A laboratory or coating plant that keeps its vacuum with a cryopump needs a helium compressor unit beside it. The unit sends clean compressed helium to one cold head, takes it back at low pressure, and feeds the cold head's motor. It runs for months unattended. Other equipment may stand close above it or against its sides, so only the rear is free for air and lines. From the front the operator switches it, reads pressure and running hours, and tops up helium.

After a supply dip it restarts by itself; after a fault it stays off until reset. If the gas lines are closed while it runs, it must run on without venting helium. All pressures are gauge.

The maker builds refrigeration and vacuum equipment. It has no press tools of its own, and few of its people can make gas-tight joints.

| Target | Limit |
|---|---|
| Volume | 400 a year |
| Size over everything | 500 wide, 500 deep, 460 mm high |
| Mass, filled | 75 kg, lifted by two people |
| Helium | at least 1.3 g/s, from 8 to 20 bar |
| Standing charge | 14 bar |
| Lines and cold head | never above 30 bar |
| Vessels | no yielding at 1.5 times relief pressure |
| Supply | 230 V, 50 Hz, single phase, 2.2 kW |
| Cooling water | 3 l/min at 10 to 30 °C, up to 6 bar, warmed by 12 K at most |
| Room | 10 to 38 °C |
| Cold head motor | two windings of 115 + j153 Ω at 115 V, the second 75 to 105° ahead |
| Service interval | at least 12,000 hours |
| Gas lines, rear | two 1/2 inch self-sealing couplings, 1-20 UNEF, tightened with 50 N m |
| Water, rear | two G3/8 female |
| Refill, front | 1/4 inch flare, 7/16-20 UNF |

## Design

## What 1.3 g/s of helium asks for

Helium heats strongly when compressed. From 8 to 20 bar, starting at 30 °C, it would leave a dry cylinder at 303 K × (21/9)^0.4 = 425 K, or 152 °C. That is too hot for a motor and oil that must last for years, so I spray cooled oil into the suction. The oil takes up the heat, seals the pump and lubricates it. It must then be removed before the gas reaches the cold head.

The pump sweeps 27 cm³ a turn: a 64 mm bore, a 54.97 mm roller and 32 mm of height. At 2,880 rpm that is 1.3 l/s, or 1.85 g/s at 8 bar. The target therefore needs 70% volumetric efficiency. Ideal work is about 1.2 kW, so a 1,700 W two-pole motor leaves 0.5 kW for losses. It gives 1,700 / 302 = 5.6 N m.

The 0.9 mm oil jet passes about 1.3 l/min under 12 bar (52 m/s × 0.64 mm² × 0.65). Oil and gas together carry about 46 W/K, so 1.7 kW warms them by 37 K.

## Four choices that set the layout

| Question | Taken | Alternative | Why it loses |
|---|---|---|---|
| Pump | rolling piston in a welded capsule | one reciprocating piston, 36 × 27 mm | a 150 g piston shakes with 0.15 × 0.0135 × 302² = 185 N; my 27 g vane gives 11 N, and weights balance the roller |
| Heat | oil spray and cooler | dry compression | 152 °C at the valve |
| Cooler | three coils round the capsule | coils of the same lengths beside it, the inner one wound to 50 mm radius, about 149 mm across | tank 114, capsule feet 195 and cooler 149 make 458 mm, leaving about 40 of the 500 for walls, gaps and pipes |
| Low side | 3.1 litre tank | pipes only | with the lines shut, suction pressure runs out (below) |

The tank lies low on the left, under the electrics box. The capsule stands in front, with separator, valve block and adsorber behind it.

## Running with the lines shut

A spring-loaded bypass joins the high and low sides. Its 35 N act on a seat land of 5 mm mean diameter, so it opens at 35 / 19.6 mm² = 18 bar difference. Shims trim it by 0.2 bar for each 0.1 mm.

The high side holds an estimated 4.2 litres and the low side 3.2. From a charge of 14 bar the suction settles at (14 × 7.4 − 18 × 4.2) / 7.4 = 3.8 bar, and the high side at about 22 bar. Without the tank the same sum is negative, and the 1.5 bar pressure switch would stop the unit. Two safety valves, one on each side of the filter element, open at 26 bar.

At standstill a solenoid valve opens and equalises both sides. The relay board waits 15 s before each start, so the motor starts unloaded.

## Keeping oil, water and helium apart

Oil and helium run down through 3/8 inch copper coils, brazed to both flanks of a 1/2 inch water coil in which water rises. Two copper walls part water from helium. Each outer coil hangs on the flank of the one inside it, and combs press it down to close the seam before brazing. The wound lengths are 5.9 m for oil, 5.4 m for water and 5.0 m for helium.

A glass-fibre element catches the oil mist and drains it to the suction through a 0.25 mm jet. Then 1.3 litres of activated carbon hold the vapour. The carbon vessel has self-sealing couplings, so it can be changed with the gas in.

## A capsule that shakes, ports that must not turn

The capsule stands on three rubber grommets. Steel sleeves stop it after 1.25 mm sideways. Its discharge, suction and oil pipes are long loops, with an estimated 10 to 12 MPa in running.

A hose spanner puts 50 N m on a rear port. A keeper plate inside the wall grips two flats of the port's hexagon, and its two screws, 56 mm apart, take 0.9 kN each. Hexagon and screw slots slide in crossed directions, so a port finds its place before it is clamped.

## Feeding the cold head

A transformer gives 115 V. The first winding lags by 53°. With 12.5 µF and 47 Ω in series the second draws 0.60 A through 162 − j102 Ω and leads by 32°, so it is 85° ahead. It gets 0.60 × 191 = 115 V; with 12 µF and 68 Ω it would see only 103 V. The resistor's 17 W (0.60² × 47) go to a heat sink outside the rear wall, under a slotted guard.

## Materials and processes at 400 a year

| Pieces | Material | Process, and what it asks |
|---|---|---|
| Base, walls, cover, heat sink guard | steel DC01, 3.04 and 1.52 mm | laser, bend, powder coat; plain folds |
| Fascia | aluminium 5052 | laser, countersink, coat |
| Handle rails, heat sink | aluminium 6063 | sawn extrusion; one section each |
| Electrics box, block bracket | galvanised DX51D | laser, bend |
| Vessel shells | mild steel S235 | pipe or tube, faced and bored; seats locate the heads |
| Vessel heads | P355 | spun, as there are no press tools; flat crown, round knuckle |
| Stubs, bosses, neck | S235 | turned; collars keep the bar's size |
| Cylinder, bearings | GJL-300 | sand cast, machined, ground; cylinder drafted outside |
| Crankshaft | GJS-600 | sand cast, turned, ground |
| Roller, vane | GJL-300, tool steel O1 | turned or milled, hardened, ground |
| Valve and injection blocks | brass C360 | milled, drilled from the sides |
| Poppets, valve seats | PEEK, stainless 303 | turned |
| Pipes, coils | copper; S235 where welded to a vessel | bent or wound; one bend radius for each tube size |
| Terminal cover | PBT-GF30 | injection moulded, 1.5° draft |

I buy the motor set, glass terminal, filter element, carbon, couplings, hose, safety and solenoid valves, gauge, jets and all switchgear.

## Gas-tight joints on the bench first

1. Fit nuts, studs and feet to the base.
2. Build the pump, shrink pump and stator into the shell, and weld the capsule.
3. Weld tank, separator and adsorber; braze pipes to tank and separator afterwards.
4. Set tank, capsule and separator on the base, and lower the brazed cooler over the capsule.
5. Braze the valve block's pipes on the bench, then press in its seats. Lower it in and braze the remaining joints, all 65 mm or more above the base.
6. Fit adsorber, front wall, electrics and rear wall. Tighten the port nuts, then the keepers.
7. Test for leaks, fill, wire and run; then fit the cover.

## Check against the brief

| Target | Verdict |
|---|---|
| Volume | to be tested: no piece needs press tools, but the hours for gas-tight joints are not yet counted |
| Size | met: 453 × 461 × 415 mm of 500 × 500 × 460, over screw heads and the heat sink's guard, and with the refill valve open |
| Mass | to be tested: 65 kg estimated; a rail at each end for two people |
| Helium | to be tested: 1.85 g/s swept, about 1.5 expected |
| Lines shut, 14 bar charge | to be tested: about 22 bar, against 26 at the safety valves |
| 30 bar limit | to be tested: valves set at 26 bar; their rise when blowing is unknown |
| Vessels | to be tested: at 39 bar the tank's thinnest wall bears 3.9 × 109.9 / 4.4 = 97 MPa, but the flat crowns an estimated 300 of 355 |
| Supply | to be tested: 2.0 kW rated |
| Water | warming met: even 2.2 kW would warm it by 10.5 K, of 12; 6 bar met: 0.6 × 12.7 / 1.6 = 4.8 MPa, and soft copper bears over 30; running on 30 °C water to be tested |
| Room | to be tested: the electrics box runs an estimated 12 K above the room; its breaker is compensated to 60 °C |
| Cold head motor | met: the second winding is 85° ahead, or 82 to 88° with the capacitor 5% off, of 75 to 105° allowed; it gets 0.60 × 191 = 115 V |
| Restart and fault latch | restart to be tested; latch not met: returning power starts the delay too, so a dip after a fault would restart the unit. The relay board needs a latch that survives it |
| 12,000 hours, clean helium | to be tested: the oil reaching the carbon must be measured against what it holds |
| Ports | met: all five threads as asked |
| Front and rear | met: switch, gauge, hour meter and refill in front; lines and cabinet vents only at the rear |
| 50 N m | to be tested: 0.9 kN on each keeper screw |

Weak spots still open:

- The crowns are the most highly stressed parts of the vessels. Their stress must be worked out for the thinnest spun head, and the sheet made thicker if it yields.
- With 30 °C water, the 40 °C gas thermostat leaves only 10 K, less its own tolerance. The cooled gas must be measured, and a higher setting chosen if it comes close.
- The discharge pipe's lowest modes are estimated at 68 and 79 Hz, between the running speed and its double; a knock test must confirm them, or the loop changes.
- Changing the carbon means taking off the cover, so the unit must be pulled clear of its neighbours. Whether the buyer has room for that is still to be asked.

One that the design covers is the hot heat sink. Bare, it would run up to 26 K above the room. In a 38 °C room that is 64 °C, enough to burn a hand, so a guard of 1.52 mm steel stands 4 to 8 mm off it, with no opening wider than 4 mm. How warm the guard gets, and how much warmer the resistor runs under it, must be measured before release.

design.py (build123d, millimetres) builds the pieces and their assembly, and ends with product, the parts list, where each made piece names the folder of its shop programs. Its other words: bodies: what moves as one, the first standing still; joins: how the copies of a body hold; joints: a tree, each at 0 in the pose drawn; holds_by: the pair that keeps a setting, or hand, or load; stops: copies that meet at the end of a range; followers: pushed along until they touch; springs: their two ends; order: each copy with the way it comes from, and how far; show: about six seconds of the product at work; comes_out: pulls right out; limbs: a latch, tab or flap that bends as part of its piece; yearly: how many are made in a year; spec: the ratings, loads, sizes and flows of such a product; drives: what moves each axis; tools: tool points with their payload; harnesses: wires and cables with their ends, holds and runs, cut to length; fills: oil, gas, sand, potting or vacuum in a vessel, not drawn. Part 1 of 7:

FILE: design.py
"""Water-cooled helium compressor unit for one cryopump: 230 V, 2 kW, rolling piston of 27 cm3."""
import math

from build123d import *


UP, DOWN, LEFT, RIGHT, FRONT, BACK = (0, 0, 1), (0, 0, -1), (-1, 0, 0), (1, 0, 0), (0, -1, 0), (0, 1, 0)
CUT = Mode.SUBTRACT

# ---------------------------------------------------------------- Stock and standards
THIN, MEDIUM, THICK = 1.52, 1.9, 3.04  # steel sheet
BEND_R = {THIN: 1.5, MEDIUM: 2, THICK: 3}  # inside radius
CAPILLARY, QUARTER, THREE_EIGHTHS, HALF, FIVE_EIGHTHS = 3.2, 6.35, 9.525, 12.7, 15.875  # tube, outside
TUBE_WALL, STEEL_TUBE_WALL = 0.8, 1.6
TUBE_BEND_R = {CAPILLARY: 10, QUARTER: 14, THREE_EIGHTHS: 20, HALF: 25.4}
SOCKET, SHORT_SOCKET, BRAZE_GAP = 9, 6, 0.1  # depths and play of a capillary socket
SOCKET_D = {CAPILLARY: 3.3, QUARTER: 6.5, THREE_EIGHTHS: 9.6, HALF: 12.8, FIVE_EIGHTHS: 16}
CLEAR = {3: 3.4, 4: 4.5, 5: 5.5, 6: 6.6, 8: 8.5}
PITCH = {3: 0.5, 4: 0.7, 5: 0.8, 6: 1, 8: 1.25}
CLINCH = {3: (4.2, 6.3, 1.5), 4: (5.4, 7.9, 2), 5: (6.4, 8.7, 2), 6: (8.7, 11, 4)}  # shank, body, height
CLINCH_SHANK = 0.9
NUTS = {4: (7, 3.2), 5: (8, 4.7), 6: (10, 5.2), 8: (13, 6.8)}  # ISO 4032: across flats, height
WASHERS = {5: (5.3, 10, 1), 6: (6.4, 12, 1.6)}  # ISO 7089
LOCK_COLLARS = {5: (7.5, 6.2)}  # ISO 7040: diameter and top of the insert's collar
LOCK_WASHERS, LOCK_T = {4: (4.4, 7.6), 6: (6.5, 10.8)}, 1.8  # DIN 25201 wedge-locking pairs
G1_8, G1_4, G3_8 = (9.73, 0.907), (13.16, 1.337), (16.66, 1.337)  # ISO 228 pipe threads: diameter, pitch
G3_8_DRILL = 15.478  # 39/64 inch
FLARE_THREAD = (11.11, 1.27)  # 7/16-20 UNF of the 1/4 inch SAE J513 flare
COUPLING_THREAD = (25.4, 1.27)  # 1-20 UNEF of the 1/2 inch self-sealing coupling
RING_T = 1.5  # DIN 7603 copper sealing rings

# ---------------------------------------------------------------- Catalogue units
RUBBER_FOOT_D = 30  # diameter at the product
RUBBER_FOOT_D2 = 25  # diameter at the floor
RUBBER_FOOT_H = 15  # height
RUBBER_FOOT_HOLE = 5.3  # hole for the screw
RUBBER_FOOT_SINK = 11  # recess for the screw's head
RUBBER_FOOT_SEAT = 4.2  # from the product to the face under the screw's head
RUBBER_FOOT_WASHER = 12.6  # washer's outside diameter
CABLE_GLAND_D = 20  # entry thread, major diameter
CABLE_GLAND_TL = 9  # length of the entry thread, from the hexagon
CABLE_GLAND_RING = 1  # sealing ring under the hexagon, squeezed
CABLE_GLAND_S = 25  # spanner size of body and dome nut
CABLE_GLAND_H = 27  # height above the panel, tightened
CABLE_GLAND_HEX = 6.5  # top of the body's hexagon above the panel
CABLE_GLAND_NECK = 21.2  # neck inside the dome nut
CABLE_GLAND_SEAL = 17.2  # outside of the seal
CABLE_GLAND_CMAX = 13  # thickest cable
CABLE_GLAND_CABLE = 8  # the cable on which the seal is closed
CABLE_GLAND_NS = 26  # spanner size of the locknut
CABLE_GLAND_NT = 6  # thickness of the locknut
CABLE_GLAND_PANEL = 2
P_CLIP_D = CABLE_GLAND_CABLE  # the cable that it holds
P_CLIP_W = 12  # width of the steel band
P_CLIP_T = 0.8  # thickness of the band
P_CLIP_LINER = 1.5  # thickness of the rubber under the band
P_CLIP_BEND = 1.5  # inner radius of the upper leg's bend
P_CLIP_HOLE = 5.3  # screw hole
P_CLIP_HX = 12.5  # from the cable's axis to the screw
P_CLIP_END = 18.5  # from the cable's axis to the legs' end
P_CLIP_RUN = 4.7  # straight rubber on the lower leg
P_CLIP_ARC = 281  # how far the rubber goes round the loop
P_CLIP_WIDE = 14.4  # width over the rubber
PIPE_CLIP_RUN, PIPE_CLIP_ARC = 2.5, 265  # the rubber of the same clip for the capillary
SPACER_HEX, SPACER_L, SPACER_STUD_L, SPACER_THREAD_L = 8, 70, 8, 9  # hexagon spacer M5, male and female
BIMETAL_THERMOSTAT_CAP = 17  # cap's brim
BIMETAL_THERMOSTAT_CAP_H = 4.5  # top of the cap's collar
BIMETAL_THERMOSTAT_BODY = 15  # body diameter
BIMETAL_THERMOSTAT_BODY_H = 11  # top of the body
BIMETAL_THERMOSTAT_TOP = 20  # top of the tabs
BIMETAL_THERMOSTAT_TAB = 6.3  # tab width
BIMETAL_THERMOSTAT_TAB_T = 0.8  # tab thickness
BIMETAL_THERMOSTAT_PITCH = 24  # between the screws
BIMETAL_THERMOSTAT_HOLE = 3.4  # screw hole
BIMETAL_THERMOSTAT_LONG = 32  # length over the bracket

# ---------------------------------------------------------------- Cabinet
WIDTH, DEPTH, HEIGHT = 450, 390, 400
FOOT_H = RUBBER_FOOT_H
FEET = [(x, y) for x in (-195, 195) for y in (45, DEPTH - 45)]
TOP = FOOT_H + HEIGHT
FLOOR = FOOT_H + THICK
COVER_R = 3
INSIDE = WIDTH / 2 - THIN
COVER_SCREW_Y, COVER_SCREW_Z = 14, (41, 384)
FASCIA_Y, FASCIA_T, FASCIA_GAP, FASCIA_R, FASCIA_SINK_D = 2.5, 2.66, 1, 2.5, 6.72
WALL_Y = FASCIA_Y + FASCIA_T  # outer face of the front wall
WALL_FLANGE, CORNER_NOTCH = 22, 4
FRONT_IN = WALL_Y + THIN
REAR_OUT = DEPTH - FASCIA_Y
REAR_IN = REAR_OUT - THIN
BASE_FLANGE, BASE_END_W, BASE_SIDE_Y, BASE_RELIEF = 35, 410, 30, 3.5
RIB_X, RIB_L, RIB_W, RIB_CROWN, RIB_H, RIB_SLOPE = (-68.5, 87), 350, 48, 12, 11, 60
VENT, VENT_PITCH = (30, 4), 12
REAR_VENTS, LID_VENTS = ((-110, 85, 12), (60, 370, 12)), ((90, 285, 7), (230, 375, 7))  # middle of a row and its slots
BOX_INLETS, BOX_OUTLETS = ((255, -190, 11),), [(397, x, 2) for x in (-198, -163, -128)]  # in the tray's floor and the rear wall
FASCIA_SCREWS = [(x, z) for x in (-214.5, 214.5) for z in (FOOT_H + 10.5, TOP - 10.5)]
RAIL_L, RAIL_DEEP, RAIL_HIGH, RAIL_WALL, RAIL_R, RAIL_Z = 410, 20, 20, 2, 2, 29
RAIL_STUD_X, RAIL_STUD_Z = (-180, -90, 0, 90, 180), 37

# ---------------------------------------------------------------- Front panel: places are (x, z)
WINDOW_AT, WINDOW = (-171.5, 350.5), (61, 97)
METER_AT, METER_BEZEL, METER_BODY = (-172, 380.5), (56, 30, 3), (50, 25, 45)
METER_FACE, METER_SLOT, METER_SLOT_AT, METER_DRUMS = (49, 23.5), (37, 6.5), (-2.5, -2.5), 7
BUTTON_AT, BUTTON_D, BUTTON_BODY_D, BUTTON_TRAVEL = (-191, 358), 10, 12, 2
SWITCH_AT, SWITCH_BUSH_D, SWITCH_BODY, SWITCH_TURN = (-177.5, 335), 16, (30, 30, 46), 90
SWITCH_KEY = (1.5, 3.2)  # on the bush's rim, for the notch of the EN 60947-5-1 hole
GRIP_DISC_D, GRIP_DISC_H, GRIP_W, GRIP_TAIL, GRIP_H = 28, 9, 10, 24, 32
GRIP_SLANT, GRIP_INDEX = ((13, 14), (6.5, GRIP_H)), (1.6, 12, 0.3)  # corners of the pointing face; width, length and depth of its tick
RUN_LAMP_AT, FAULT_LAMP_AT = (-150, 349.5), (-150, 318.5)
LAMP_BEZEL, LAMP_LENS, LAMP_BODY = (13, 28, 2), (7.5, 21.5), (11, 25, 22)
INLET_AT, VALVE_AT, GAUGE_AT = (-44, 357), (10, 357), (115, 355)
SIGHT_AT, SIGHT_HOLE_D = (47, 86), 25
SIGHT_TUBE_D, SIGHT_TUBE_WALL, SIGHT_TUBE_L = 28.575, 1.6, 27
LABEL_AT, LABEL = (-28, 310.5), (72, 26, 0.2)
CUTOUT_PLAY = 0.2
REFILL_KEEPER, KEEPER_R, KEEPER_PLAY = (100, 36), 3, 0.8  # a plate that takes a spanner's torque off the pipes

# Gauge, EN 837-1, nominal size 63 with front flange
GAUGE_FLANGE_D, GAUGE_FLANGE_T, GAUGE_CIRCLE, GAUGE_CASE_D, GAUGE_DEEP = 85, 3, 75, 63, 28
GAUGE_WINDOW_D, GAUGE_GLASS_Z, GAUGE_DIAL_Z, GAUGE_STEM_END = 56, (0.5, 2), -5, -47
GAUGE_ZERO, GAUGE_SWEEP, GAUGE_TICKS, GAUGE_READING = 225, 270, 41, 66  # degrees; 0 to 40 bar
GAUGE_SCREWS = [(GAUGE_CIRCLE / 2 * math.cos(math.radians(a)), GAUGE_CIRCLE / 2 * math.sin(math.radians(a))) for a in (90, 210, 330)]
GAUGE_WASHER_T, GAUGE_NIPPLE_L = 1, 28  # DIN 16284 union

# Refill inlet and valve: z = 0 is the shoulder behind the front wall
PANEL_T = FASCIA_T + THIN
REFILL_HEX, REFILL_PORT_Z, REFILL_PORT_D = 22.225, -9, 3
INLET_BODY_L, INLET_BORE, INLET_BORE_END, INLET_THREAD_END = 18, 4.8, -11, 25
FLARE_APEX, FLARE_BASE_R, FLARE_TIP_R = 33, FLARE_THREAD[0] / 2 - 0.7 * FLARE_THREAD[1], 2.7  # 45 degree cone
INLET_WASHER_D, INLET_WASHER_T, INLET_NUT = 17.5, 1.5, (15.875, 6)
CAP_HEX, CAP_FROM, CAP_TO, CAP_THREAD_END, CAP_SEAT_Z = 14.287, 20, 35, 26.3, FLARE_APEX - FLARE_BASE_R
CAP_RIM_D, CAP_RIM_L, CAP_BOSS_D, CAP_BOSS_H = 14, 5, 7, 0.6
VALVE_BODY_L, VALVE_NECK, VALVE_NECK_L, VALVE_NUT = 32, (12, 1), 19, (18, 6)
PACKING_D, PACKING_Z, PACKING_CORD, PACKING_WASHER_T = 7.4, 16, 1.5, 1
STEM_THREAD, STEM_TURNS, STEM_THREAD_FROM, VALVE_THREAD_FROM = (6, 0.75), 3, 4.5, 3
VALVE_CHAMBER_D, VALVE_SEAT_D, VALVE_SEAT_Z = 5.3, 2.5, -14
STEM_D, STEM_NOSE_D, STEM_TIP_D, STEM_CONE, STEM_END, STEM_FLAT = 5, 4, 1, 30, 39, 2
STEM_THREAD_TO = PACKING_Z - STEM_TURNS * STEM_THREAD[1]
GLAND_HEX, GLAND_FROM, GLAND_TO = 15.875, 12, 24
GLAND_RELIEF, STEM_HOLE, STEM_FLAT_L = (12.2, 1.5), STEM_D + 0.1, 6.35
KNOB_D, KNOB_T, KNOB_FACE, KNOB_HUB_D, KNOB_HUB_FROM, KNOB_SCREW_Z = 33, 7, 43.5, 17, 27, 31.5

# ---------------------------------------------------------------- Capsule: heights above the floor
CAPSULE_X, CAPSULE_Y, PUMP_Z = SIGHT_AT[0], 130, SIGHT_AT[1]
HEAD_SKIRT, HEAD_LAP, HEAD_PLAY = 10, 8, 0.5  # dished heads are set into bored seats in their shells
SHELL_D, SHELL_WALL, SHELL_FROM, SHELL_TO = 139.7, 6.35, 54, 313  # cold-drawn tube; the closing weld lies well above the winding
HEAD_SEAT_D, STATOR_SEAT_D, PUMP_SEAT_D, SUMP_D, SHRINK = 133, 132, 131, 129, 0.08  # all are cut, and clean up in a wall that is 10% thin
SHELL_LEAD = 4  # cones lead pump and stator into their seats in the hot shell
CAPSULE_HEAD = (HEAD_SEAT_D - HEAD_PLAY, 4.76, 26)  # diameter, thickness, knuckle
CAPSULE_LID = (SHELL_D, 7.94, CAPSULE_HEAD[2])  # 275 MPa beside the terminal's hole at the test pressure
LID_SPIGOT_D, LID_LAP = HEAD_SEAT_D - 0.2, 5  # turned; a skirt that is spun 30% thin still leaves a shoulder on the shell's end
UPPER_SEAT_Z = SHELL_TO - LID_LAP - 1
CAPSULE_BOTTOM = SHELL_FROM + HEAD_LAP - HEAD_SKIRT - CAPSULE_HEAD[2]
CAPSULE_TOP = SHELL_TO - LID_LAP + HEAD_SKIRT + CAPSULE_LID[2]
LEG_T, LEG_R, LEG_W, LEG_FROM, LEG_KNEE, LEG_ANGLES = 3.42, 4, 36, 14, 52, (30, 150, 270)
MOUNT_R, MOUNT_D, MOUNT_H, MOUNT_NECK_D, MOUNT_HEAD_D, MOUNT_HEAD_H = 92, 34, 20, 20, 25, 7
SLEEVE_D, SLEEVE_L, MOUNT_WASHER = 10, 31, (6.4, 25, 1.5)
MOUNT_BORE, MOUNT_GRIP = 12.5, 5  # above its foot the grommet sways clear of the sleeve, which is its stop in transport
STUB_L, SPIGOT_L, SPIGOT_PLAY, STUB_BORE = 16, 3, 0.1, {QUARTER: 4, THREE_EIGHTHS: 8, HALF: 11}
DRAIN_STUB, SMALL_STUB, LARGE_STUB = (12.7, 9), (15.875, 12.7), (19.05, 16)  # collar, hole in the vessel
SUCTION_STUB, SUCTION_STUB_L, SUCTION_STUB_BORE = (31.75, 25), 12, 19  # the suction tube may lie 1.5 off its middle
SUCTION_COLLAR_D, SUCTION_COLLAR_T, SUCTION_COLLAR_L = 28.575, 1.5, 6
SIGHT_BOSS, SIGHT_BOSS_L, SIGHT_THREAD = (31.75, 25), 12, (20, 1.5)
OIL_OUTLET_R, OIL_OUTLET_Z = 42, 41  # the cooling oil leaves 45 under the level, and above the shaft's pickup
DISCHARGE_AT, TERMINAL_AT, TERMINAL_COVER_AT = (27, 0), (-12, -6), (-7, -10)
TERMINAL_STUD_AT, CAPSULE_EARTH_AT, CLIP_AT = (-13, -24.5), (6, -22), (TERMINAL_COVER_AT[0], 33)
WELD_FLANGE, COVER_STUD_L, SHORT_STUD_L = 1, 40, 10
TERMINAL_D, TERMINAL_PIN_D, TERMINAL_PIN_CIRCLE, TERMINAL_PIN_L, TERMINAL_GLASS_D = 24.9, 3, 13.5, 17, 8.2
CAPSULE_TOP_HOLES = ((SMALL_STUB[1], DISCHARGE_AT), (TERMINAL_D + SPIGOT_PLAY, TERMINAL_AT))
TERMINAL_COVER, TERMINAL_COVER_WALL, TERMINAL_COVER_R, TERMINAL_NOTCH, DRAFT = (42, 52, 30), 2, 8, (16, 16), 1.5
TERMINAL_BOSS_D, TERMINAL_BOSS_BORE = 9.4, 6.8

# With its losses the pump takes 1390 W from 8 to 20 bar and 1490 W on the bypass, of the motor's 1700
# Rolling-piston pump: its x axis runs along the vane
CYLINDER_BORE, CYLINDER_H, CYLINDER_D, THROW = 64, 32, 100, 4.5
CYLINDER_FROM, CYLINDER_TO = PUMP_Z - CYLINDER_H / 2, PUMP_Z + CYLINDER_H / 2
LOBE_R, LOBE_W, LOBE_FILLET, LOBE_CORNER, GATE_FLAT = 63, 64, 7, 3, 48
RUNNING_PLAY, END_PLAY, SEALING_GAP = 0.03, 0.02, 0.015  # on diameters and the vane; on heights; between roller and bore
ROLLER_D, ROLLER_BORE, ROLLER_CHAMFER = CYLINDER_BORE - 2 * (THROW + SEALING_GAP), 38, 0.5
VANE_SLOT, VANE_L, VANE_TIP_R, VANE_NOTCH, VANE_NOTCH_R = 5, 25, 4, (8, 12.7), 0.76
SLOT_RELIEF_D, SLOT_RELIEF_R = 7, 55.5
VANE_TIP = ROLLER_D / 2 - THROW
VANE_SPRING_HOLE_D, VANE_SPRING_HOLE_END = 11.5, 36
CUP_D, CUP_PRESS, CUP_FROM, CUP_L, CUP_FLOOR = 13, 0.03, 58, 5.5, 0.8
VANE_SPRING_FROM = VANE_TIP + VANE_L - VANE_NOTCH[0]
VANE_SPRING = dict(wire=0.9, outer=11, active_coils=9, free_length=40, fitted_length=CUP_FROM + CUP_L - CUP_FLOOR - VANE_SPRING_FROM)  # 12 to 19 N
SUCTION_ANGLE, SUCTION_D, SUCTION_SEAT_D, SUCTION_SEAT_R, SUCTION_TUBE_D, SUCTION_TUBE_BORE = 25, 12, 14, 48, FIVE_EIGHTHS, 11.5
SUCTION_PRESS, SUCTION_TUBE_END, PUMP_TURN = 0.05, 100, 180 - SUCTION_ANGLE
PUMP_BOLT_R, PUMP_BOLT_ANGLES = 42, (60, 120, 180, 240, 300)
SETTING_ANGLES, SETTING_SINK = (90, 210), (9.5, 10)  # two screws hold the cylinder where it is set to the sealing gap, by a shim on the discharge side
JOURNAL_D, HUB_D, HUB_FILLET = 22, 36, 2.5
MAIN_FLANGE_T, MAIN_BEARING_L, LOWER_FLANGE_T, LOWER_BEARING_L = 12, 48, 10, 28
DRAIN_HOLE_D, DRAIN_HOLE_R, DRAIN_ANGLES = 10, 56.5, range(75, 316, 30)
PORT_AT, PORT_D, PORT_NOTCH = (31, -10), 8, 3
PORT_LAND_D, PORT_RELIEF_D, PORT_RELIEF = 10, 23.5, 0.5  # the reed shuts on a narrow, lapped land
REED_T, REED_W, REED_L, REED_ANGLE, REED_ROOT, REED_LIFT = 0.38, 12, 34, 42, 7, 5
REED_SCREW_AT = (PORT_AT[0] - REED_L * math.cos(math.radians(REED_ANGLE)), PORT_AT[1] - REED_L * math.sin(math.radians(REED_ANGLE)))
REED_PIN, REED_PIN_X, REED_PIN_PROUD, REED_PIN_HOLE, REED_TAIL = (3, 10), -7.5, 2.6, 3.15, 11.5  # the pin keeps reed and stop over the port
REED_HOLE_D, FLANGE_THREAD, FLANGE_THREAD_L = 4.1, (4, PITCH[4]), 8
MUFFLER_T, MUFFLER_R, MUFFLER_H, MUFFLER_BORE, MUFFLER_FLANGE_D, MUFFLER_OUTLET_D = 1.21, 2.5, 10, 92, 129, 42
MUFFLER_SCREW_ANGLES = (0, 120, 240)  # on the circle of the oil drains
SHAFT_FROM, ECCENTRIC_H, ECCENTRIC_CHAMFER, UNDERCUT = 40, CYLINDER_H - 0.2, 0.5, (21, 2)  # undercut: diameter, width
OIL_BORE_D, OIL_BORE_L, OIL_HOLE_D, OIL_GROOVE_D, OIL_GROOVE_DEEP = 9.8, 76, 3, 3.969, 0.8
OIL_WAYS = ((-8, -22, -8), (16, 5, 27), (40, 40, 83))  # hole and both ends of its groove, from the thrust face; the last vents the bore
PICKUP_D, PICKUP_PRESS, PICKUP_L, PICKUP_SEAT_L, PICKUP_COLLAR, PICKUP_INLET_D, PICKUP_INLET_L = 10, 0.05, 7, 9, (12.7, 2), 5, 12
PADDLE = (9, 2, 19)  # width, thickness, top

# Two-pole hermetic motor
MOTOR_Z, MOTOR_L, STATOR_BORE, AIR_GAP, ROTOR_BORE, ROTOR_SHRINK = 156, 100, 70, 0.5, 21, 0.04
STATOR_FLATS, STATOR_SLOTS, SLOT_W, SLOT_L, SLOT_R, SLOT_MOUTH = 126, 24, 5.5, 12, 42, 2.2
LINER_T, LINER_CUFF = 0.35, 4
WINDING_HEAD_H, WINDING_BORE, WINDING_D, LEADS_R, PROTECTOR_SIZE = 26, 72, 116, 46, (10, 26, 7)
ROTOR_BARS, ROTOR_BAR_D, ROTOR_BAR_R, END_RING_H, END_RING_BORE, END_RING_D = 28, 4.5, 31.5, 8, 42, 68

# Eccentric and roller are 2.5 kg mm out of balance: the lower weight gives 3.4 against them and the upper one 0.9 with them
WEIGHT_BORE, WEIGHT_CORNER, LOWER_WEIGHT_H, UPPER_WEIGHT_H = 39, 1, 19.2, 4.6
WEIGHT_SCREW_R, WEIGHT_SCREW_ANGLES, WEIGHT_SINK_D, WEIGHT_GRIP = 27, (-60, 0, 60), 8, 11.5

# ---------------------------------------------------------------- Cooler: oil, water and helium coils, one round the other
# Each coil hangs in the groove of the one inside it and lies on that one's flank, so a turn that is 1 off in radius only settles higher or lower
COIL_PITCH, COIL_LEAD, COIL_Z, COIL_R, COIL_STEP, SEAM_GAP = 14.5, 30, 111, 86, 9.9, 0.03
COIL_NEST = math.sqrt(((THREE_EIGHTHS + HALF) / 2 + SEAM_GAP) ** 2 - COIL_STEP ** 2)  # a coil lies so much above the one that bears it
OIL_COIL = dict(tube=THREE_EIGHTHS, radius=COIL_R, start=-90, turns=11, first_lead=15)  # short leads let the next coil be screwed past
WATER_COIL = dict(tube=HALF, radius=COIL_R + COIL_STEP, start=90, turns=9, first_lead=17)
HELIUM_COIL = dict(tube=THREE_EIGHTHS, radius=COIL_R + 2 * COIL_STEP, start=180, turns=7.5, first_lead=COIL_LEAD)
ELBOW_R = 10  # EN 1254-1 capillary fittings
OIL_TEE_X, OIL_TEE_Z = 176, 106  # oil is filled and drawn off here
TEE_RUN, TEE_AXIS, TEE_HEX, TEE_SHOULDER = 6, -4, (12.7, 6), 14  # from the tee's middle to a socket's floor; along its branch
VALVE_CORE_Z, VALVE_CORE_THREAD, VALVE_CORE_THREAD_L = 21, (5.2, 0.7), 5
POST_R, POST_W, POST_H, POST_FOOT, POST_SCREW, POST_BEND_R, POST_ANGLES = 80.6, 20, 255, 30, 18, 4, (90, 210, 330)

# ---------------------------------------------------------------- Where the pipes run between their ends
# The capsule's three pipes are loops: its shaking puts 10 MPa on them, and none rings near 48 or 96 Hz
DISCHARGE_RUN_Z, DISCHARGE_LOOP_X, DISCHARGE_LOOP_Y, DISCHARGE_LOOP_Z = 398, 208, (100, 195), 220
SUCTION_LOOP_X, SUCTION_LOOP_Y, OIL_FEED_LOOP_Z = (-117, -35), 25, 335
TANK_RUN_Y, TANK_RUN_Z, OIL_RETURN_RUN_X, OIL_RETURN_RUN_Z, DRAIN_RUN_Y = 372, 222, -82, 68, 372
REFILL_RUN_Y, LINK_RUN_Z = 250, 318
GAUGE_CLIP_ALONG = 74  # a clip so far up its slant lifts the capillary's first mode to 220 Hz

# ---------------------------------------------------------------- Vessels
VESSEL_D, VESSEL_WALL, SEAT_CUT = 88.9, 3, 1.6  # a seat is bored so much wider than the pipe
VESSEL_BORE = VESSEL_D - 2 * VESSEL_WALL
PIERCED_T = 4.76  # heads with a hole in the crown: 255 MPa beside it at the test pressure
VESSEL_HEAD = (VESSEL_BORE + SEAT_CUT - HEAD_PLAY, PIERCED_T, 21)
VESSEL_CROWN = VESSEL_HEAD[2] + HEAD_SKIRT - HEAD_LAP  # a head stands so far out of its shell

SEPARATOR_X, SEPARATOR_Y, SEPARATOR_L = CAPSULE_X - HELIUM_COIL["radius"], 290, 175
SEPARATOR_BASE, SEPARATOR_BASE_T, SEPARATOR_BASE_R, SEPARATOR_BOLTS, SEPARATOR_PORT_Z = 95, 22, 6, 80, 11
SEPARATOR_FROM = FLOOR + SEPARATOR_BASE_T
SEPARATOR_TOP = SEPARATOR_FROM + SEPARATOR_L + VESSEL_CROWN
DRAIN_AT, DRAIN_D, TAP_Z, RELIEF_DUCT_D = (-21, 26), 4.5, 195, 6
CORE_SPIGOT_D, CORE_STAND_D, CORE_STAND_H, CORE_D, CORE_L, CORE_THREAD_L = 13, 19.05, 25, 12, 151, 14
CORE_BORE, CORE_BORE_L, CORE_HOLE_D, CORE_HOLE_Z = 8, 58, 5, (37, 49)
SEPARATOR_SPIGOT_D = VESSEL_BORE - 1.4  # it enters the pipe as it comes
SEPARATOR_PORTS = ((SMALL_STUB, 7.5, CORE_BORE, -1, (0, 0)), (DRAIN_STUB, 4, DRAIN_D, 1, DRAIN_AT))  # gas in, oil out: stub, lying and upright bore, side, place
ELEMENT_D, ELEMENT_BORE, ELEMENT_L = 60, 28, 110  # as squeezed by 2 between cap and lid
ELEMENT_CAP_D, ELEMENT_CAP_T, ELEMENT_CAP_HOLE, ELEMENT_SPIGOT_L = 62, 3, CORE_D + 0.1, 4
CORE_THREAD_D, CORE_SHOULDER = 8, CORE_STAND_H + ELEMENT_CAP_T + ELEMENT_L - ELEMENT_SPIGOT_L  # the lid is clamped and sealed on this shoulder
ELEMENT_LID_HOLE = CORE_THREAD_D + 0.1
NIPPLE_THREAD, NIPPLE_COLLAR_H, NIPPLE_L, NIPPLE_BORE, NIPPLE_CONE_D, NIPPLE_CONE_L = (16, 1.5), 7, 19, 8, 12.3, 5.4  # ISO 8434-1, 10 L
NIPPLE_TUBE_D, NIPPLE_TUBE_STOP = 10, 7

ADSORBER_X, ADSORBER_Y, ADSORBER_D, ADSORBER_L = 165, SEPARATOR_Y, 101.6, 250
ADSORBER_BORE = ADSORBER_D - 2 * VESSEL_WALL
ADSORBER_HEAD = (ADSORBER_BORE + SEAT_CUT - HEAD_PLAY, THICK, 24)
ADSORBER_LID = (ADSORBER_HEAD[0], PIERCED_T, ADSORBER_HEAD[2])
ADSORBER_CROWN = ADSORBER_HEAD[2] + HEAD_SKIRT - HEAD_LAP
ADSORBER_FOOT, ADSORBER_BOLTS, SLOT_TRAVEL = (40, 148), 126, 4  # slots let adsorber and valve block follow their couplings to the rear wall
ADSORBER_FROM = FLOOR + THICK + ADSORBER_CROWN
ADSORBER_TOP = ADSORBER_FROM + ADSORBER_L + ADSORBER_CROWN
SCREEN_D, SCREEN_HOLE_D, SCREEN_RINGS = ADSORBER_BORE - 1.2, 4, ((16, 10), (24, 16), (32, 22), (40, 28))
PAD_T, CARBON_L, CARBON_GRAIN = 10, 188, 1
SCREEN_Z = ADSORBER_FROM + HEAD_LAP
CARBON_Z = SCREEN_Z + THIN + PAD_T
BED_TOP = CARBON_Z + CARBON_L + PAD_T + THIN
BED_SPRING = dict(wire=2.2, outer=20, active_coils=8, free_length=72, fitted_length=ADSORBER_TOP - PIERCED_T - BED_TOP)  # 105 N keep the carbon packed as it settles
DIP_TUBE_FROM, HOSE_Z, DIP_TUBE_REACH = 40, 362, 50

TANK_X, TANK_Z, TANK_FROM, TANK_D, TANK_L, TANK_INLET_Y, TANK_OUTLET_Y = -164, 88, 49, 114.3, 295, 320, 275
TANK_BORE = TANK_D - 2 * VESSEL_WALL
TANK_HEAD = (TANK_BORE + SEAT_CUT - HEAD_PLAY, THICK, 32)
TANK_CROWN = TANK_HEAD[2] + HEAD_SKIRT - HEAD_LAP
NECK, NECK_COLLAR_H, NECK_L, NECK_SPIGOT_L = (22.225, 20), 8, 24, 13  # collar and hole in the shell; lengths from the shell's top
STANDPIPE_SPAN, STANDPIPE_MOUTH_Z, BLEED_D = 120, 114, 1.5
SUCTION_MESH_D, SUCTION_MESH_GRIP, SUCTION_MESH_L, MESH_T = 14.5, 6, 22, 0.3
SADDLE_Y, SADDLE_W, SADDLE_H, SADDLE_FLANGE, SADDLE_BOLTS, SADDLE_BOLT_Y = (95, 298), 90, 28, 30, 64, 18

# ---------------------------------------------------------------- Valve block: x from the bypass, z from its underside
BLOCK_X, BLOCK_Y, BLOCK_Z = 50, 317, 264
BLOCK_LEFT, BLOCK_RIGHT, BLOCK_W, BLOCK_H = -52, 56, 38, 63.5
VALVE_PITCH, HIGH_Z, HIGH_D, SEAT_Z, LOW_Z, LOW_D = 34, 15, 8, 27, 35.5, 11
SEAT_L, SEAT_H, SEAT_LEAD = 6, 2, 0.8
BYPASS_SEAT, CHECK_SEAT = dict(bore=4.5, land=5.5, stem=7, head=9, press=0.04), dict(bore=8, land=9, stem=10, head=12, press=0.04)  # diameters
EQUALISER_SEAT = dict(bore=1.4, land=1.8, stem=5, head=7, press=0.03)  # 18 bar lift the plunger with 4.6 N; the magnet holds 15
VALVE_SEATS = ((-VALVE_PITCH, EQUALISER_SEAT), (0, BYPASS_SEAT), (VALVE_PITCH, CHECK_SEAT))
LAND_Z = SEAT_Z + SEAT_H
POPPET_BORE, POPPET_PLAY, POPPET_LIFT = 16, 0.1, 3.5
POPPET_NOSE_D, POPPET_NOSE_L, POPPET_L, POPPET_FLOOR, SPRING_POCKET_D = 12, 12.5, 22.5, 14, 12.5
POPPET_VENT_D, POPPET_VENT_Z, POPPET_DUCT_D, POPPET_DUCT_END = 3, 7.5, 4, 5.5
VALVE_CAP_THREAD, VALVE_CAP_L, VALVE_CAP_HEX, VALVE_CAP_H, VALVE_CAP_POCKET = (20, 1.5), 10, 25.4, 10, 6
BYPASS_SPRING = dict(wire=1.4, outer=12, active_coils=8, free_length=35.5, fitted_length=27)  # 35 N: opens at 18 bar
BYPASS_SHIM = (6, 12, 1)  # chosen on test, up to 2 thick: 0.1 gives 0.2 bar
CHECK_SPRING = dict(wire=0.7, outer=11.8, active_coils=12, free_length=30.5, fitted_length=28)  # 0.37 N: opens at 0.07 bar
CHECK_PLAY, CHECK_DUCT_D, CHECK_ORIFICE_D = 0.06, 9, 0.4  # a dashpot: the poppet floats 0.4 to 0.7 off its seat through the pump's ripple
SOLENOID_THREAD, SOLENOID_BORE, SOLENOID_STROKE, PLUNGER_D = (14, 1), 12, 1.5, 8
PLUG_THREAD, PLUG_THREAD_L, PLUG_L, PORT_THREAD_L, G1_8_STUD_L = (14, 1.5), 13, 12, 11, 10
HIGH_L, LOW_L, SWITCH_DUCT_D, SEAT_BORE_END, REAM_STOCK = 56, 84.5, 4, 18.5, 0.1
BLOCK_PORTS = {  # tube, bore, mouth, way in, depth
    "return": (HALF, LOW_D, (VALVE_PITCH, BLOCK_W / 2, HIGH_Z), FRONT, BLOCK_W / 2 + 6),
    "tank": (HALF, 10, (-VALVE_PITCH / 2, BLOCK_W / 2, LOW_Z), FRONT, BLOCK_W / 2),
    "separator": (THREE_EIGHTHS, 7.5, (-VALVE_PITCH / 2, 0, 0), UP, HIGH_Z),
    "refill": (QUARTER, 4, (-VALVE_PITCH / 2, -BLOCK_W / 2, LOW_Z), BACK, BLOCK_W / 2),
    "gauge": (CAPILLARY, 2.5, (-VALVE_PITCH / 2, -BLOCK_W / 2, HIGH_Z), BACK, BLOCK_W / 2 - 2)}
BRACKET_W, BRACKET_X, BRACKET_BOLTS, BRACKET_FALL, BRACKET_DROP, BRACKET_SCREW_DROP = 56, 30, 36, 14, 38, 27

# ---------------------------------------------------------------- Injection block: x from the riser, z from its underside
INJECTOR_SIDE, INJECTOR_FROM, INJECTOR_TO, INJECTOR_H, RISER_D = 31.75, -48, 15.5, 55, 10
OIL_JET_Z, OUTLET_Z, OIL_PORT_X, OIL_PORT_D, INJECTOR_PORT_L, STRAINER_DEEP = 20, 42, -26, 4, 15, 33
INJECTOR_PORTS = {  # tube, depth of its socket, bore, mouth, way in
    "suction": (HALF, SOCKET, LOW_D, (0, -INJECTOR_SIDE / 2, OUTLET_Z), BACK),
    "oil": (QUARTER, SHORT_SOCKET, OIL_PORT_D, (OIL_PORT_X, -INJECTOR_SIDE / 2, OIL_JET_Z), BACK),
    "drain": (QUARTER, SHORT_SOCKET, OIL_PORT_D, (OIL_PORT_X, INJECTOR_SIDE / 2, OUTLET_Z), FRONT)}
JET_THREAD, JET_THREAD_L, JET_L, JET_HEAD, OIL_JET_D, DRAIN_JET_D = (6, PITCH[6]), 9, 6, (8, 4), 0.9, 0.25

# ---------------------------------------------------------------- Rear connections: z = 0 is the shoulder
COUPLING_Z = BLOCK_Z + HIGH_Z
RETURN_X = BLOCK_X + VALVE_PITCH
COUPLING_HEX, COUPLING_HEX_H, COUPLING_NOSE, COUPLING_TAIL, COUPLING_LIFT = 28.575, 10, 26, 32, 4
COUPLING_SEAT_Z, COUPLING_WING_Z, COUPLING_SPRING_Z = 20, 10, -19
ADAPTER_THREAD, ADAPTER_HEX, ADAPTER_HEX_H, ADAPTER_SHOULDER, ADAPTER_TIP = (20, 1.5), 25.4, 8, -COUPLING_HEX_H - RING_T, -1
GASKET_GROOVE, GASKET = (14, 21, 1.5), (16.6, 21.1, 1.8)  # the gasket fills 83% of its groove
BULKHEAD_HOLE, BULKHEAD_NUT, BULKHEAD_WASHER = 25.6, (30.2, 6), (25.8, 38, 1.2)
# Each port is clamped to a plate outside the wall, and its hexagon stands in a keeper inside; two screws draw both against the wall.
# The hexagon slides one way in the keeper and the screws the other way in the wall: a port finds its place, but cannot turn under a spanner's 50 N m
PORT_PLATE, PORT_PLATE_R, PORT_KEEPER_T, PORT_KEEPER_PLAY, PORT_TRAVEL, PORT_OPENING = (48, 72), 6, 4.76, 0.25, 3, 36.5
PORT_SCREWS = [(0, side * 28) for side in (-1, 1)]
WATER_NOSE, WATER_TAIL, WATER_TAIL_D, WATER_THREAD_L = 18, 20, 18, 12
HOSE_D, HOSE_BORE, HOSE_R, FERRULE_D, FERRULE_L, FEMALE_END, HOSE_TAIL = 14, 9, 70, 18, 18, 56, 10

# ---------------------------------------------------------------- Electrics box
BOX_LEFT, BOX_RIGHT, BOX_FLOOR, BOX_TOP, BOX_LIP = -215.5, -108, 235, 405, 18
BOX_WALL, BOX_DECK = BOX_RIGHT - THIN, BOX_FLOOR + THIN  # inner faces
BOX_END_GAP, TAB_W, TAB_L, TAB_HOLE = 3.6, 30, 20, 12
BOX_STUDS = [(-180, BOX_FLOOR - TAB_HOLE), (BOX_RIGHT + TAB_HOLE, 375)]
LID_FROM, LID_SCREW_Y, LID_SCREW_IN = 29, (60, DEPTH - 60), 10.5
DIN_Y, DIN_Z, DIN_L, DIN_SCREWS = 250, 318, 156, 120  # EN 60715 rail 35 x 7.5
DIN_W, DIN_H, DIN_HAT, DIN_T = 35, 7.5, 27, 1
STOP_W, CONTACTOR_W, BREAKER_W, CURRENT_RELAY_W, TERMINAL_W, TERMINALS = 8, 45, 54, 17.5, 5.2, 3
CONTACTOR = dict(wide=CONTACTOR_W, high=85, deep=97, nose=51, shoulder=68, clamp_w=8, clamp_z=42, poles=(-13, 0, 13), controls=(-5, 5))
BREAKER = dict(wide=BREAKER_W, high=85, deep=68, nose=45, shoulder=44, clamp_w=8, clamp_z=36, poles=(0, 18), controls=(-22, -14))
CURRENT_RELAY = dict(wide=CURRENT_RELAY_W, high=81, deep=60, nose=45, shoulder=44, clamp_w=6, clamp_z=36, poles=(0,), controls=(-4, 4))
RAIL_TERMINAL = dict(wide=TERMINAL_W, high=48, deep=42, nose=33, shoulder=31.5, clamp_w=4.2, clamp_z=25, poles=(0,), controls=())
CLAMP_DEEP, CONTROL_CLAMP_W, CONTROL_CLAMP_Z = 8, 4, 14
CONTACTOR_Y = DIN_Y - DIN_L / 2 + 5 + STOP_W + CONTACTOR_W / 2
BREAKER_Y = CONTACTOR_Y + (CONTACTOR_W + BREAKER_W) / 2
CURRENT_RELAY_Y = BREAKER_Y + (BREAKER_W + CURRENT_RELAY_W) / 2
TERMINAL_Y = [CURRENT_RELAY_Y + CURRENT_RELAY_W / 2 + (k + 0.5) * TERMINAL_W for k in range(TERMINALS)]
END_STOP_Y = (CONTACTOR_Y - (CONTACTOR_W + STOP_W) / 2, TERMINAL_Y[-1] + (TERMINAL_W + STOP_W) / 2)
MOTOR_GLAND_AT, BUSHING_AT, BUSHING_D = (sum(TERMINAL_Y) / TERMINALS, 382), (36, 340), 20  # (y, z): ways out for the motor cable and the sensors' wires
BOARD_AT, BOARD, BOARD_R, BOARD_HOLES, BOARD_HOLE_D, STANDOFF_L = (115, 360), (100, 70, 1.6), 2, (90, 60), 3.2, 10
BOARD_PLUGS = {"J1": ("AC1", "AC2"),  # transformer
               "J2": ("RUN", "GND", "FAULT", "READY", "FAULT", "RESET"),  # run lamp, fault lamp, reset
               "J3": ("RUN", "GND", "CHAIN1", "+24V", "SENSE", "READY"),  # contactor coil, breaker's auxiliary contact, current relay
               "J4": ("RUN", "GND", "CHAIN4", "CHAIN3", "CHAIN3", "CHAIN2", "CHAIN2", "CHAIN1")}  # solenoid, hot and cool thermostat, pressure switch
TRANSFORMER_AT, TRANSFORMER_HOLES, TRANSFORMER_FOOT, TRANSFORMER_FOOT_T = (-162, 93), (84, 62), (96, 74), 1.5
TRANSFORMER_LIMB, TRANSFORMER_STACK = 16, 45.7  # EI 96: outer limbs, yokes and windows have one width, the middle limb twice that
TRANSFORMER_COIL, TRANSFORMER_LEADS, LOW_VOLT_LEADS, LEAD_PITCH = (63, 74), (9, 24), (12, 50), 4  # where the leads leave the coil's back: x, height
RUN_CAPACITOR_AT, RUN_CAPACITOR = (-189, 158), (45, 94)
PHASE_CAPACITOR_AT, PHASE_CAPACITOR = (344, 308), (30, 55)  # (y, z): on the wall, clear of the way to the rail terminals
SINK_AT, SINK_L, SINK_BASE_T, SINK_H, SINK_FINS, FIN_T, FIN_R, FIN_PITCH = (-97, 305), 120, 6, 25, 10, 2, 0.8, 11
SINK_W, SINK_HOLES, RESISTOR_OFF = (SINK_FINS - 1) * FIN_PITCH + FIN_T, (8 * FIN_PITCH, 100), 3 * FIN_PITCH  # the screws lie between the fins
GUARD_GAP, GUARD_EDGE, GUARD_FOOT, GUARD_PITCH = (4, 5, 8), 4, 14, 8  # gaps beside the fins, at their ends and over them; the sides' height above the wall
GUARD_HALF, GUARD_H = (SINK_W / 2 + GUARD_GAP[0] + THIN, SINK_L / 2 + GUARD_GAP[1] + THIN), SINK_H + GUARD_GAP[2] + THIN
GUARD_SCREWS = [(x, side * (GUARD_HALF[1] + GUARD_FOOT / 2)) for x, side in ((37, 1), (37, -1), (-37, -1))]  # an earth strap lies behind the fourth corner
RESISTOR_AT, RESISTOR_BODY, RESISTOR_FOOT_T, RESISTOR_WINDOW = (SINK_AT[0] - RESISTOR_OFF, SINK_AT[1]), (15, 49, 15), 2.5, (32, 54)
RESISTOR_HOLES = [(side * 10.7, side * 19.85) for side in (-1, 1)]
EARTH_AT, LUG_T, TOOTHED_WASHER = [(x, 368) for x in (-150, -135, -120)], 1, (5.3, 10, 0.6)  # the first stud is the supply's alone
BOND_X, BOND_Y, BOND_Z = -150, (38, DEPTH - 38), (268, 372)  # studs for the straps from the tray to the front and the rear wall
COVER_BOND, BASE_BOND = (-70, 355, 335), (15, 345, 90)  # straps from the rear wall: x, y on the cover or base, z on the wall
MAINS_AT, MAINS_CUTOUT, MAINS_SCREWS, MAINS_FLANGE_T = (-178, 275), (32, 24.5), 42, 3  # IEC 60320 C20
HEAD_SOCKET_AT, HEAD_SOCKET_D = (-178, 372), 20
FUSES_AT, FUSE_D, FUSE_FLAT = [(-193, 335), (-163, 335)], 12.5, 5.5  # the flat keeps the holder from turning
TIE_MOUNT, TIE_MOUNT_H, TIE_SLOT = 19, 4.5, (4.2, 1.6)
LOOM_X, LOOM_Y, SENSOR_LOOM_Z = -147, (176, 232, 272, 318), 292  # the mains loom lies on the tray's floor, the sensors' outside its wall

# ---------------------------------------------------------------- Push-on tags: places, z of root and tip, width
METER_TAGS = ([(-12, 0), (12, 0)], -METER_BODY[2], -METER_BODY[2] - 9, 6.3)
LAMP_TAGS = ([(0, -6), (0, 6)], -LAMP_BODY[2], -LAMP_BODY[2] - 8, 4.8)
BUTTON_TAGS = ([(0, -3), (0, 3)], -20, -27, 2.8)
SWITCH_TAGS = ([(x, y) for x in (-8, 8) for y in (-8, 8)], -THIN - SWITCH_BODY[2], -THIN - SWITCH_BODY[2] - 9, 6.3)
PRESSURE_TAGS = ([(0, -5), (0, 5)], 34, 43, 6.3)
THERMOSTAT_TAGS = ([(-6, 0), (6, 0)], BIMETAL_THERMOSTAT_BODY_H, BIMETAL_THERMOSTAT_TOP, BIMETAL_THERMOSTAT_TAB)
SOLENOID_TAGS, SOLENOID_TAG_Z = ([(0, -5), (0, 5)], 15, 24, 6.3), 25
MAINS_TAGS = ([(-6.5, -4), (6.5, -4), (0, 4)], -20, -29, 6.3)  # L, N, earth
FUSE_TAGS = ([(0, -3), (0, 3)], -28, -35, 4.8)
CAPACITOR_TAGS = ([(x, y) for x in (-7, 7) for y in (-3.5, 3.5)], -2, 9, 6.3)  # two for each pole, from the rim
COVER_TAG = ([(0, 0)], WELD_FLANGE, 11, 6.3)
HEAD_CONTACT_R, HEAD_CONTACT_END = 5, -13.5


# ================================================================ Places
def facing(at, way, x=None):
    """The place of a piece whose z axis points along way."""
    return Location(Plane(at, x_dir=x or (BACK if abs(way[0]) == 1 else RIGHT), z_dir=way))


def polar(r, angle):
    return r * math.cos(math.radians(angle)), r * math.sin(math.radians(angle))


def on_front(at, y):
    return facing((at[0], y, at[1]), FRONT)


def on_rear(at, y):
    return facing((at[0], y, at[1]), BACK, LEFT)


def corners(size):
    return [(x * size[0] / 2, y * size[1] / 2) for x in (-1, 1) for y in (-1, 1)]


def coil_place(coil):
    rise = COIL_PITCH * (coil["start"] - OIL_COIL["start"]) / 360 + COIL_NEST * (coil["radius"] - COIL_R) / COIL_STEP
    return CAPSULE * Pos(0, 0, COIL_Z + rise) * Rot(0, 0, coil["start"])


def coil_bottom(coil):
    return (coil_place(coil) * Pos(coil["radius"], -coil["first_lead"] - ELBOW_R, 0)).position


def coil_top(coil):
    return (coil_place(coil) * Rot(0, 0, 360 * coil["turns"]) * Pos(coil["radius"], COIL_LEAD + ELBOW_R, COIL_PITCH * coil["turns"])).position


def route(tube, start, *moves):
    """A pipe: its diameter and the corners of its centre line. Each move names the coordinates that change."""
    points = [Vector(start)]
    for move in moves:
        points.append(Vector(*(move.get(axis, value) for axis, value in zip("xyz", points[-1]))))
    return tube, points


CAPSULE = Pos(CAPSULE_X, CAPSULE_Y, 0)
PUMP = CAPSULE * Rot(0, 0, PUMP_TURN)
REED = PUMP * Pos(*REED_SCREW_AT, CYLINDER_TO + MAIN_FLANGE_T) * Rot(0, 0, REED_ANGLE)
OIL_DRAINS, MUFFLER_SCREWS = ([polar(DRAIN_HOLE_R, a) for a in angles] for angles in (DRAIN_ANGLES, MUFFLER_SCREW_ANGLES))
SETTING_SCREWS = [polar(PUMP_BOLT_R, a) for a in SETTING_ANGLES]
REED_PIN_AT = tuple(a + b for a, b in zip(REED_SCREW_AT, polar(REED_PIN_X, REED_ANGLE)))
OIL_TEE = facing((OIL_TEE_X - TEE_AXIS, CAPSULE_Y, OIL_TEE_Z), RIGHT, UP)
ROTOR = PUMP * Pos(0, 0, MOTOR_Z)
RING_FACES = [facing((0, 0, -END_RING_H), DOWN, RIGHT), facing((0, 0, MOTOR_L + END_RING_H), UP, LEFT)]  # of the rotor: x points to the weight
WEIGHT_SCREWS = [polar(WEIGHT_SCREW_R, a) for a in WEIGHT_SCREW_ANGLES]
SIGHT = CAPSULE * facing((0, -SHELL_D / 2, PUMP_Z), FRONT)
SEPARATOR = Pos(SEPARATOR_X, SEPARATOR_Y, 0)
TAP_ANGLE = math.degrees(math.atan2(BLOCK_Y - SEPARATOR_Y, BLOCK_X - VALVE_PITCH / 2 - SEPARATOR_X))

TAP = SEPARATOR * Rot(0, 0, TAP_ANGLE) * facing((VESSEL_D / 2, 0, TAP_Z), RIGHT)
SEPARATOR_INLET, SEPARATOR_DRAIN = (SEPARATOR * facing((x, side * SEPARATOR_BASE / 2, FLOOR + SEPARATOR_PORT_Z), (0, side, 0)) for *_, side, (x, _) in SEPARATOR_PORTS)
ELEMENT = SEPARATOR * Pos(0, 0, SEPARATOR_FROM + SPIGOT_L + CORE_STAND_H + ELEMENT_CAP_T)
ADSORBER = Pos(ADSORBER_X, ADSORBER_Y, 0)
BLOCK = Pos(BLOCK_X, BLOCK_Y, BLOCK_Z)
TANK_INLET, TANK_OUTLET = (Pos(TANK_X, y, TANK_Z + TANK_D / 2) for y in (TANK_INLET_Y, TANK_OUTLET_Y))
INJECTOR = TANK_OUTLET * Pos(0, 0, NECK_L - SOCKET)
STRAINERS = [INJECTOR * facing((INJECTOR_FROM + STRAINER_DEEP, 0, z), LEFT) for z in (OIL_JET_Z, OUTLET_Z)]  # their floors: cooling oil, separator drain
INLET, VALVE, GAUGE = on_front(INLET_AT, FRONT_IN), on_front(VALVE_AT, FRONT_IN), on_front(GAUGE_AT, FASCIA_Y)
COUPLINGS = [*(on_rear((x, COUPLING_Z), REAR_OUT) * Rot(0, 0, 90) for x in (ADSORBER_X, RETURN_X)),
             facing((ADSORBER_X - DIP_TUBE_REACH - COUPLING_TAIL + SOCKET, ADSORBER_Y, HOSE_Z), LEFT)]  # supply, return, adsorber inlet
WATER_ENDS = [coil_bottom(WATER_COIL), coil_top(WATER_COIL)]  # inlet, outlet
WATER_PORTS = [on_rear((end.X, end.Z), REAR_OUT) for end in WATER_ENDS]
REAR_PORTS = COUPLINGS[:2] + WATER_PORTS
MOUNTS = [CAPSULE * Rot(0, 0, a) * Pos(MOUNT_R, 0, FLOOR) for a in LEG_ANGLES]
POSTS = [CAPSULE * Rot(0, 0, a) * Pos(POST_R, 0, FLOOR) for a in POST_ANGLES]
POST_SCREWS = [post * Pos(POST_SCREW, 0, THICK) for post in POSTS]
SADDLES = [Pos(TANK_X, y, FLOOR) * Rot(0, 0, a) for y, a in zip(SADDLE_Y, (180, 0))]
SADDLE_NUTS = [saddle * Pos(x * SADDLE_BOLTS / 2, SADDLE_BOLT_Y, MEDIUM) for saddle in SADDLES for x in (-1, 1)]
SADDLE_SCREWS = [(nut.position.X, nut.position.Y) for nut in SADDLE_NUTS]
ADSORBER_SCREWS = [ADSORBER * Pos(0, y * ADSORBER_BOLTS / 2, FLOOR + THICK) for y in (-1, 1)]
SEPARATOR_SCREWS = [SEPARATOR * Pos(x, y, SEPARATOR_FROM) for x, y in corners((SEPARATOR_BOLTS, SEPARATOR_BOLTS))]
BASE_NUTS = [(p.position.X, p.position.Y) for p in MOUNTS + POST_SCREWS + ADSORBER_SCREWS + SEPARATOR_SCREWS]
BRACKET_SCREWS = [(BLOCK_X + BRACKET_X + x * BRACKET_BOLTS / 2, BLOCK_Z - BRACKET_SCREW_DROP) for x in (-1, 1)]
MAINS_SCREWS_AT = [(MAINS_AT[0] + x * MAINS_SCREWS / 2, MAINS_AT[1]) for x in (-1, 1)]
COVER_SCREWS = [facing((x * WIDTH / 2, y, z), (x, 0, 0)) for y in (COVER_SCREW_Y, DEPTH - COVER_SCREW_Y) for x in (-1, 1) for z in COVER_SCREW_Z]
LID_SCREWS = [Pos(BOX_RIGHT - LID_SCREW_IN, y, BOX_TOP + THIN) for y in LID_SCREW_Y] + [facing((BOX_LEFT - THIN, y, BOX_FLOOR + LID_SCREW_IN), LEFT) for y in LID_SCREW_Y]
TRANSFORMER_SCREWS = [(TRANSFORMER_AT[0] + x, TRANSFORMER_AT[1] + y) for x, y in corners(TRANSFORMER_HOLES)]
DIN_SCREWS_AT = [(DIN_Y + y * DIN_SCREWS / 2, DIN_Z) for y in (-1, 1)]
STANDOFFS_AT = [(BOARD_AT[0] + y, BOARD_AT[1] + z) for y, z in corners(BOARD_HOLES)]
GAUGE_SCREWS_AT = [(GAUGE_AT[0] + x, GAUGE_AT[1] + z) for x, z in GAUGE_SCREWS]
FLIP = Rot(180, 0, 0)


def injector_socket(port):
    _, depth, _, mouth, way = INJECTOR_PORTS[port]
    return INJECTOR.position + Vector(mouth) + Vector(way) * depth


# Pipes run from socket floor to socket floor
STUB_FLOOR = STUB_L - SOCKET
BLOCK_PORT_X, BLOCK_SOCKET_Y = BLOCK_X - VALVE_PITCH / 2, BLOCK_W / 2 - SOCKET
SEPARATOR_SOCKET_Y = SEPARATOR_BASE / 2 + STUB_FLOOR
COUPLING_FLOOR_Y = REAR_OUT - COUPLING_TAIL + SOCKET
SPACER_END_Y = BLOCK_Y - BLOCK_W / 2 - SPACER_L
GAUGE_RUN_Y = SPACER_END_Y - P_CLIP_T - P_CLIP_LINER - CAPILLARY / 2
GAUGE_SLANT = math.degrees(math.atan2(GAUGE_AT[1] - COUPLING_Z, GAUGE_AT[0] - BLOCK_PORT_X))
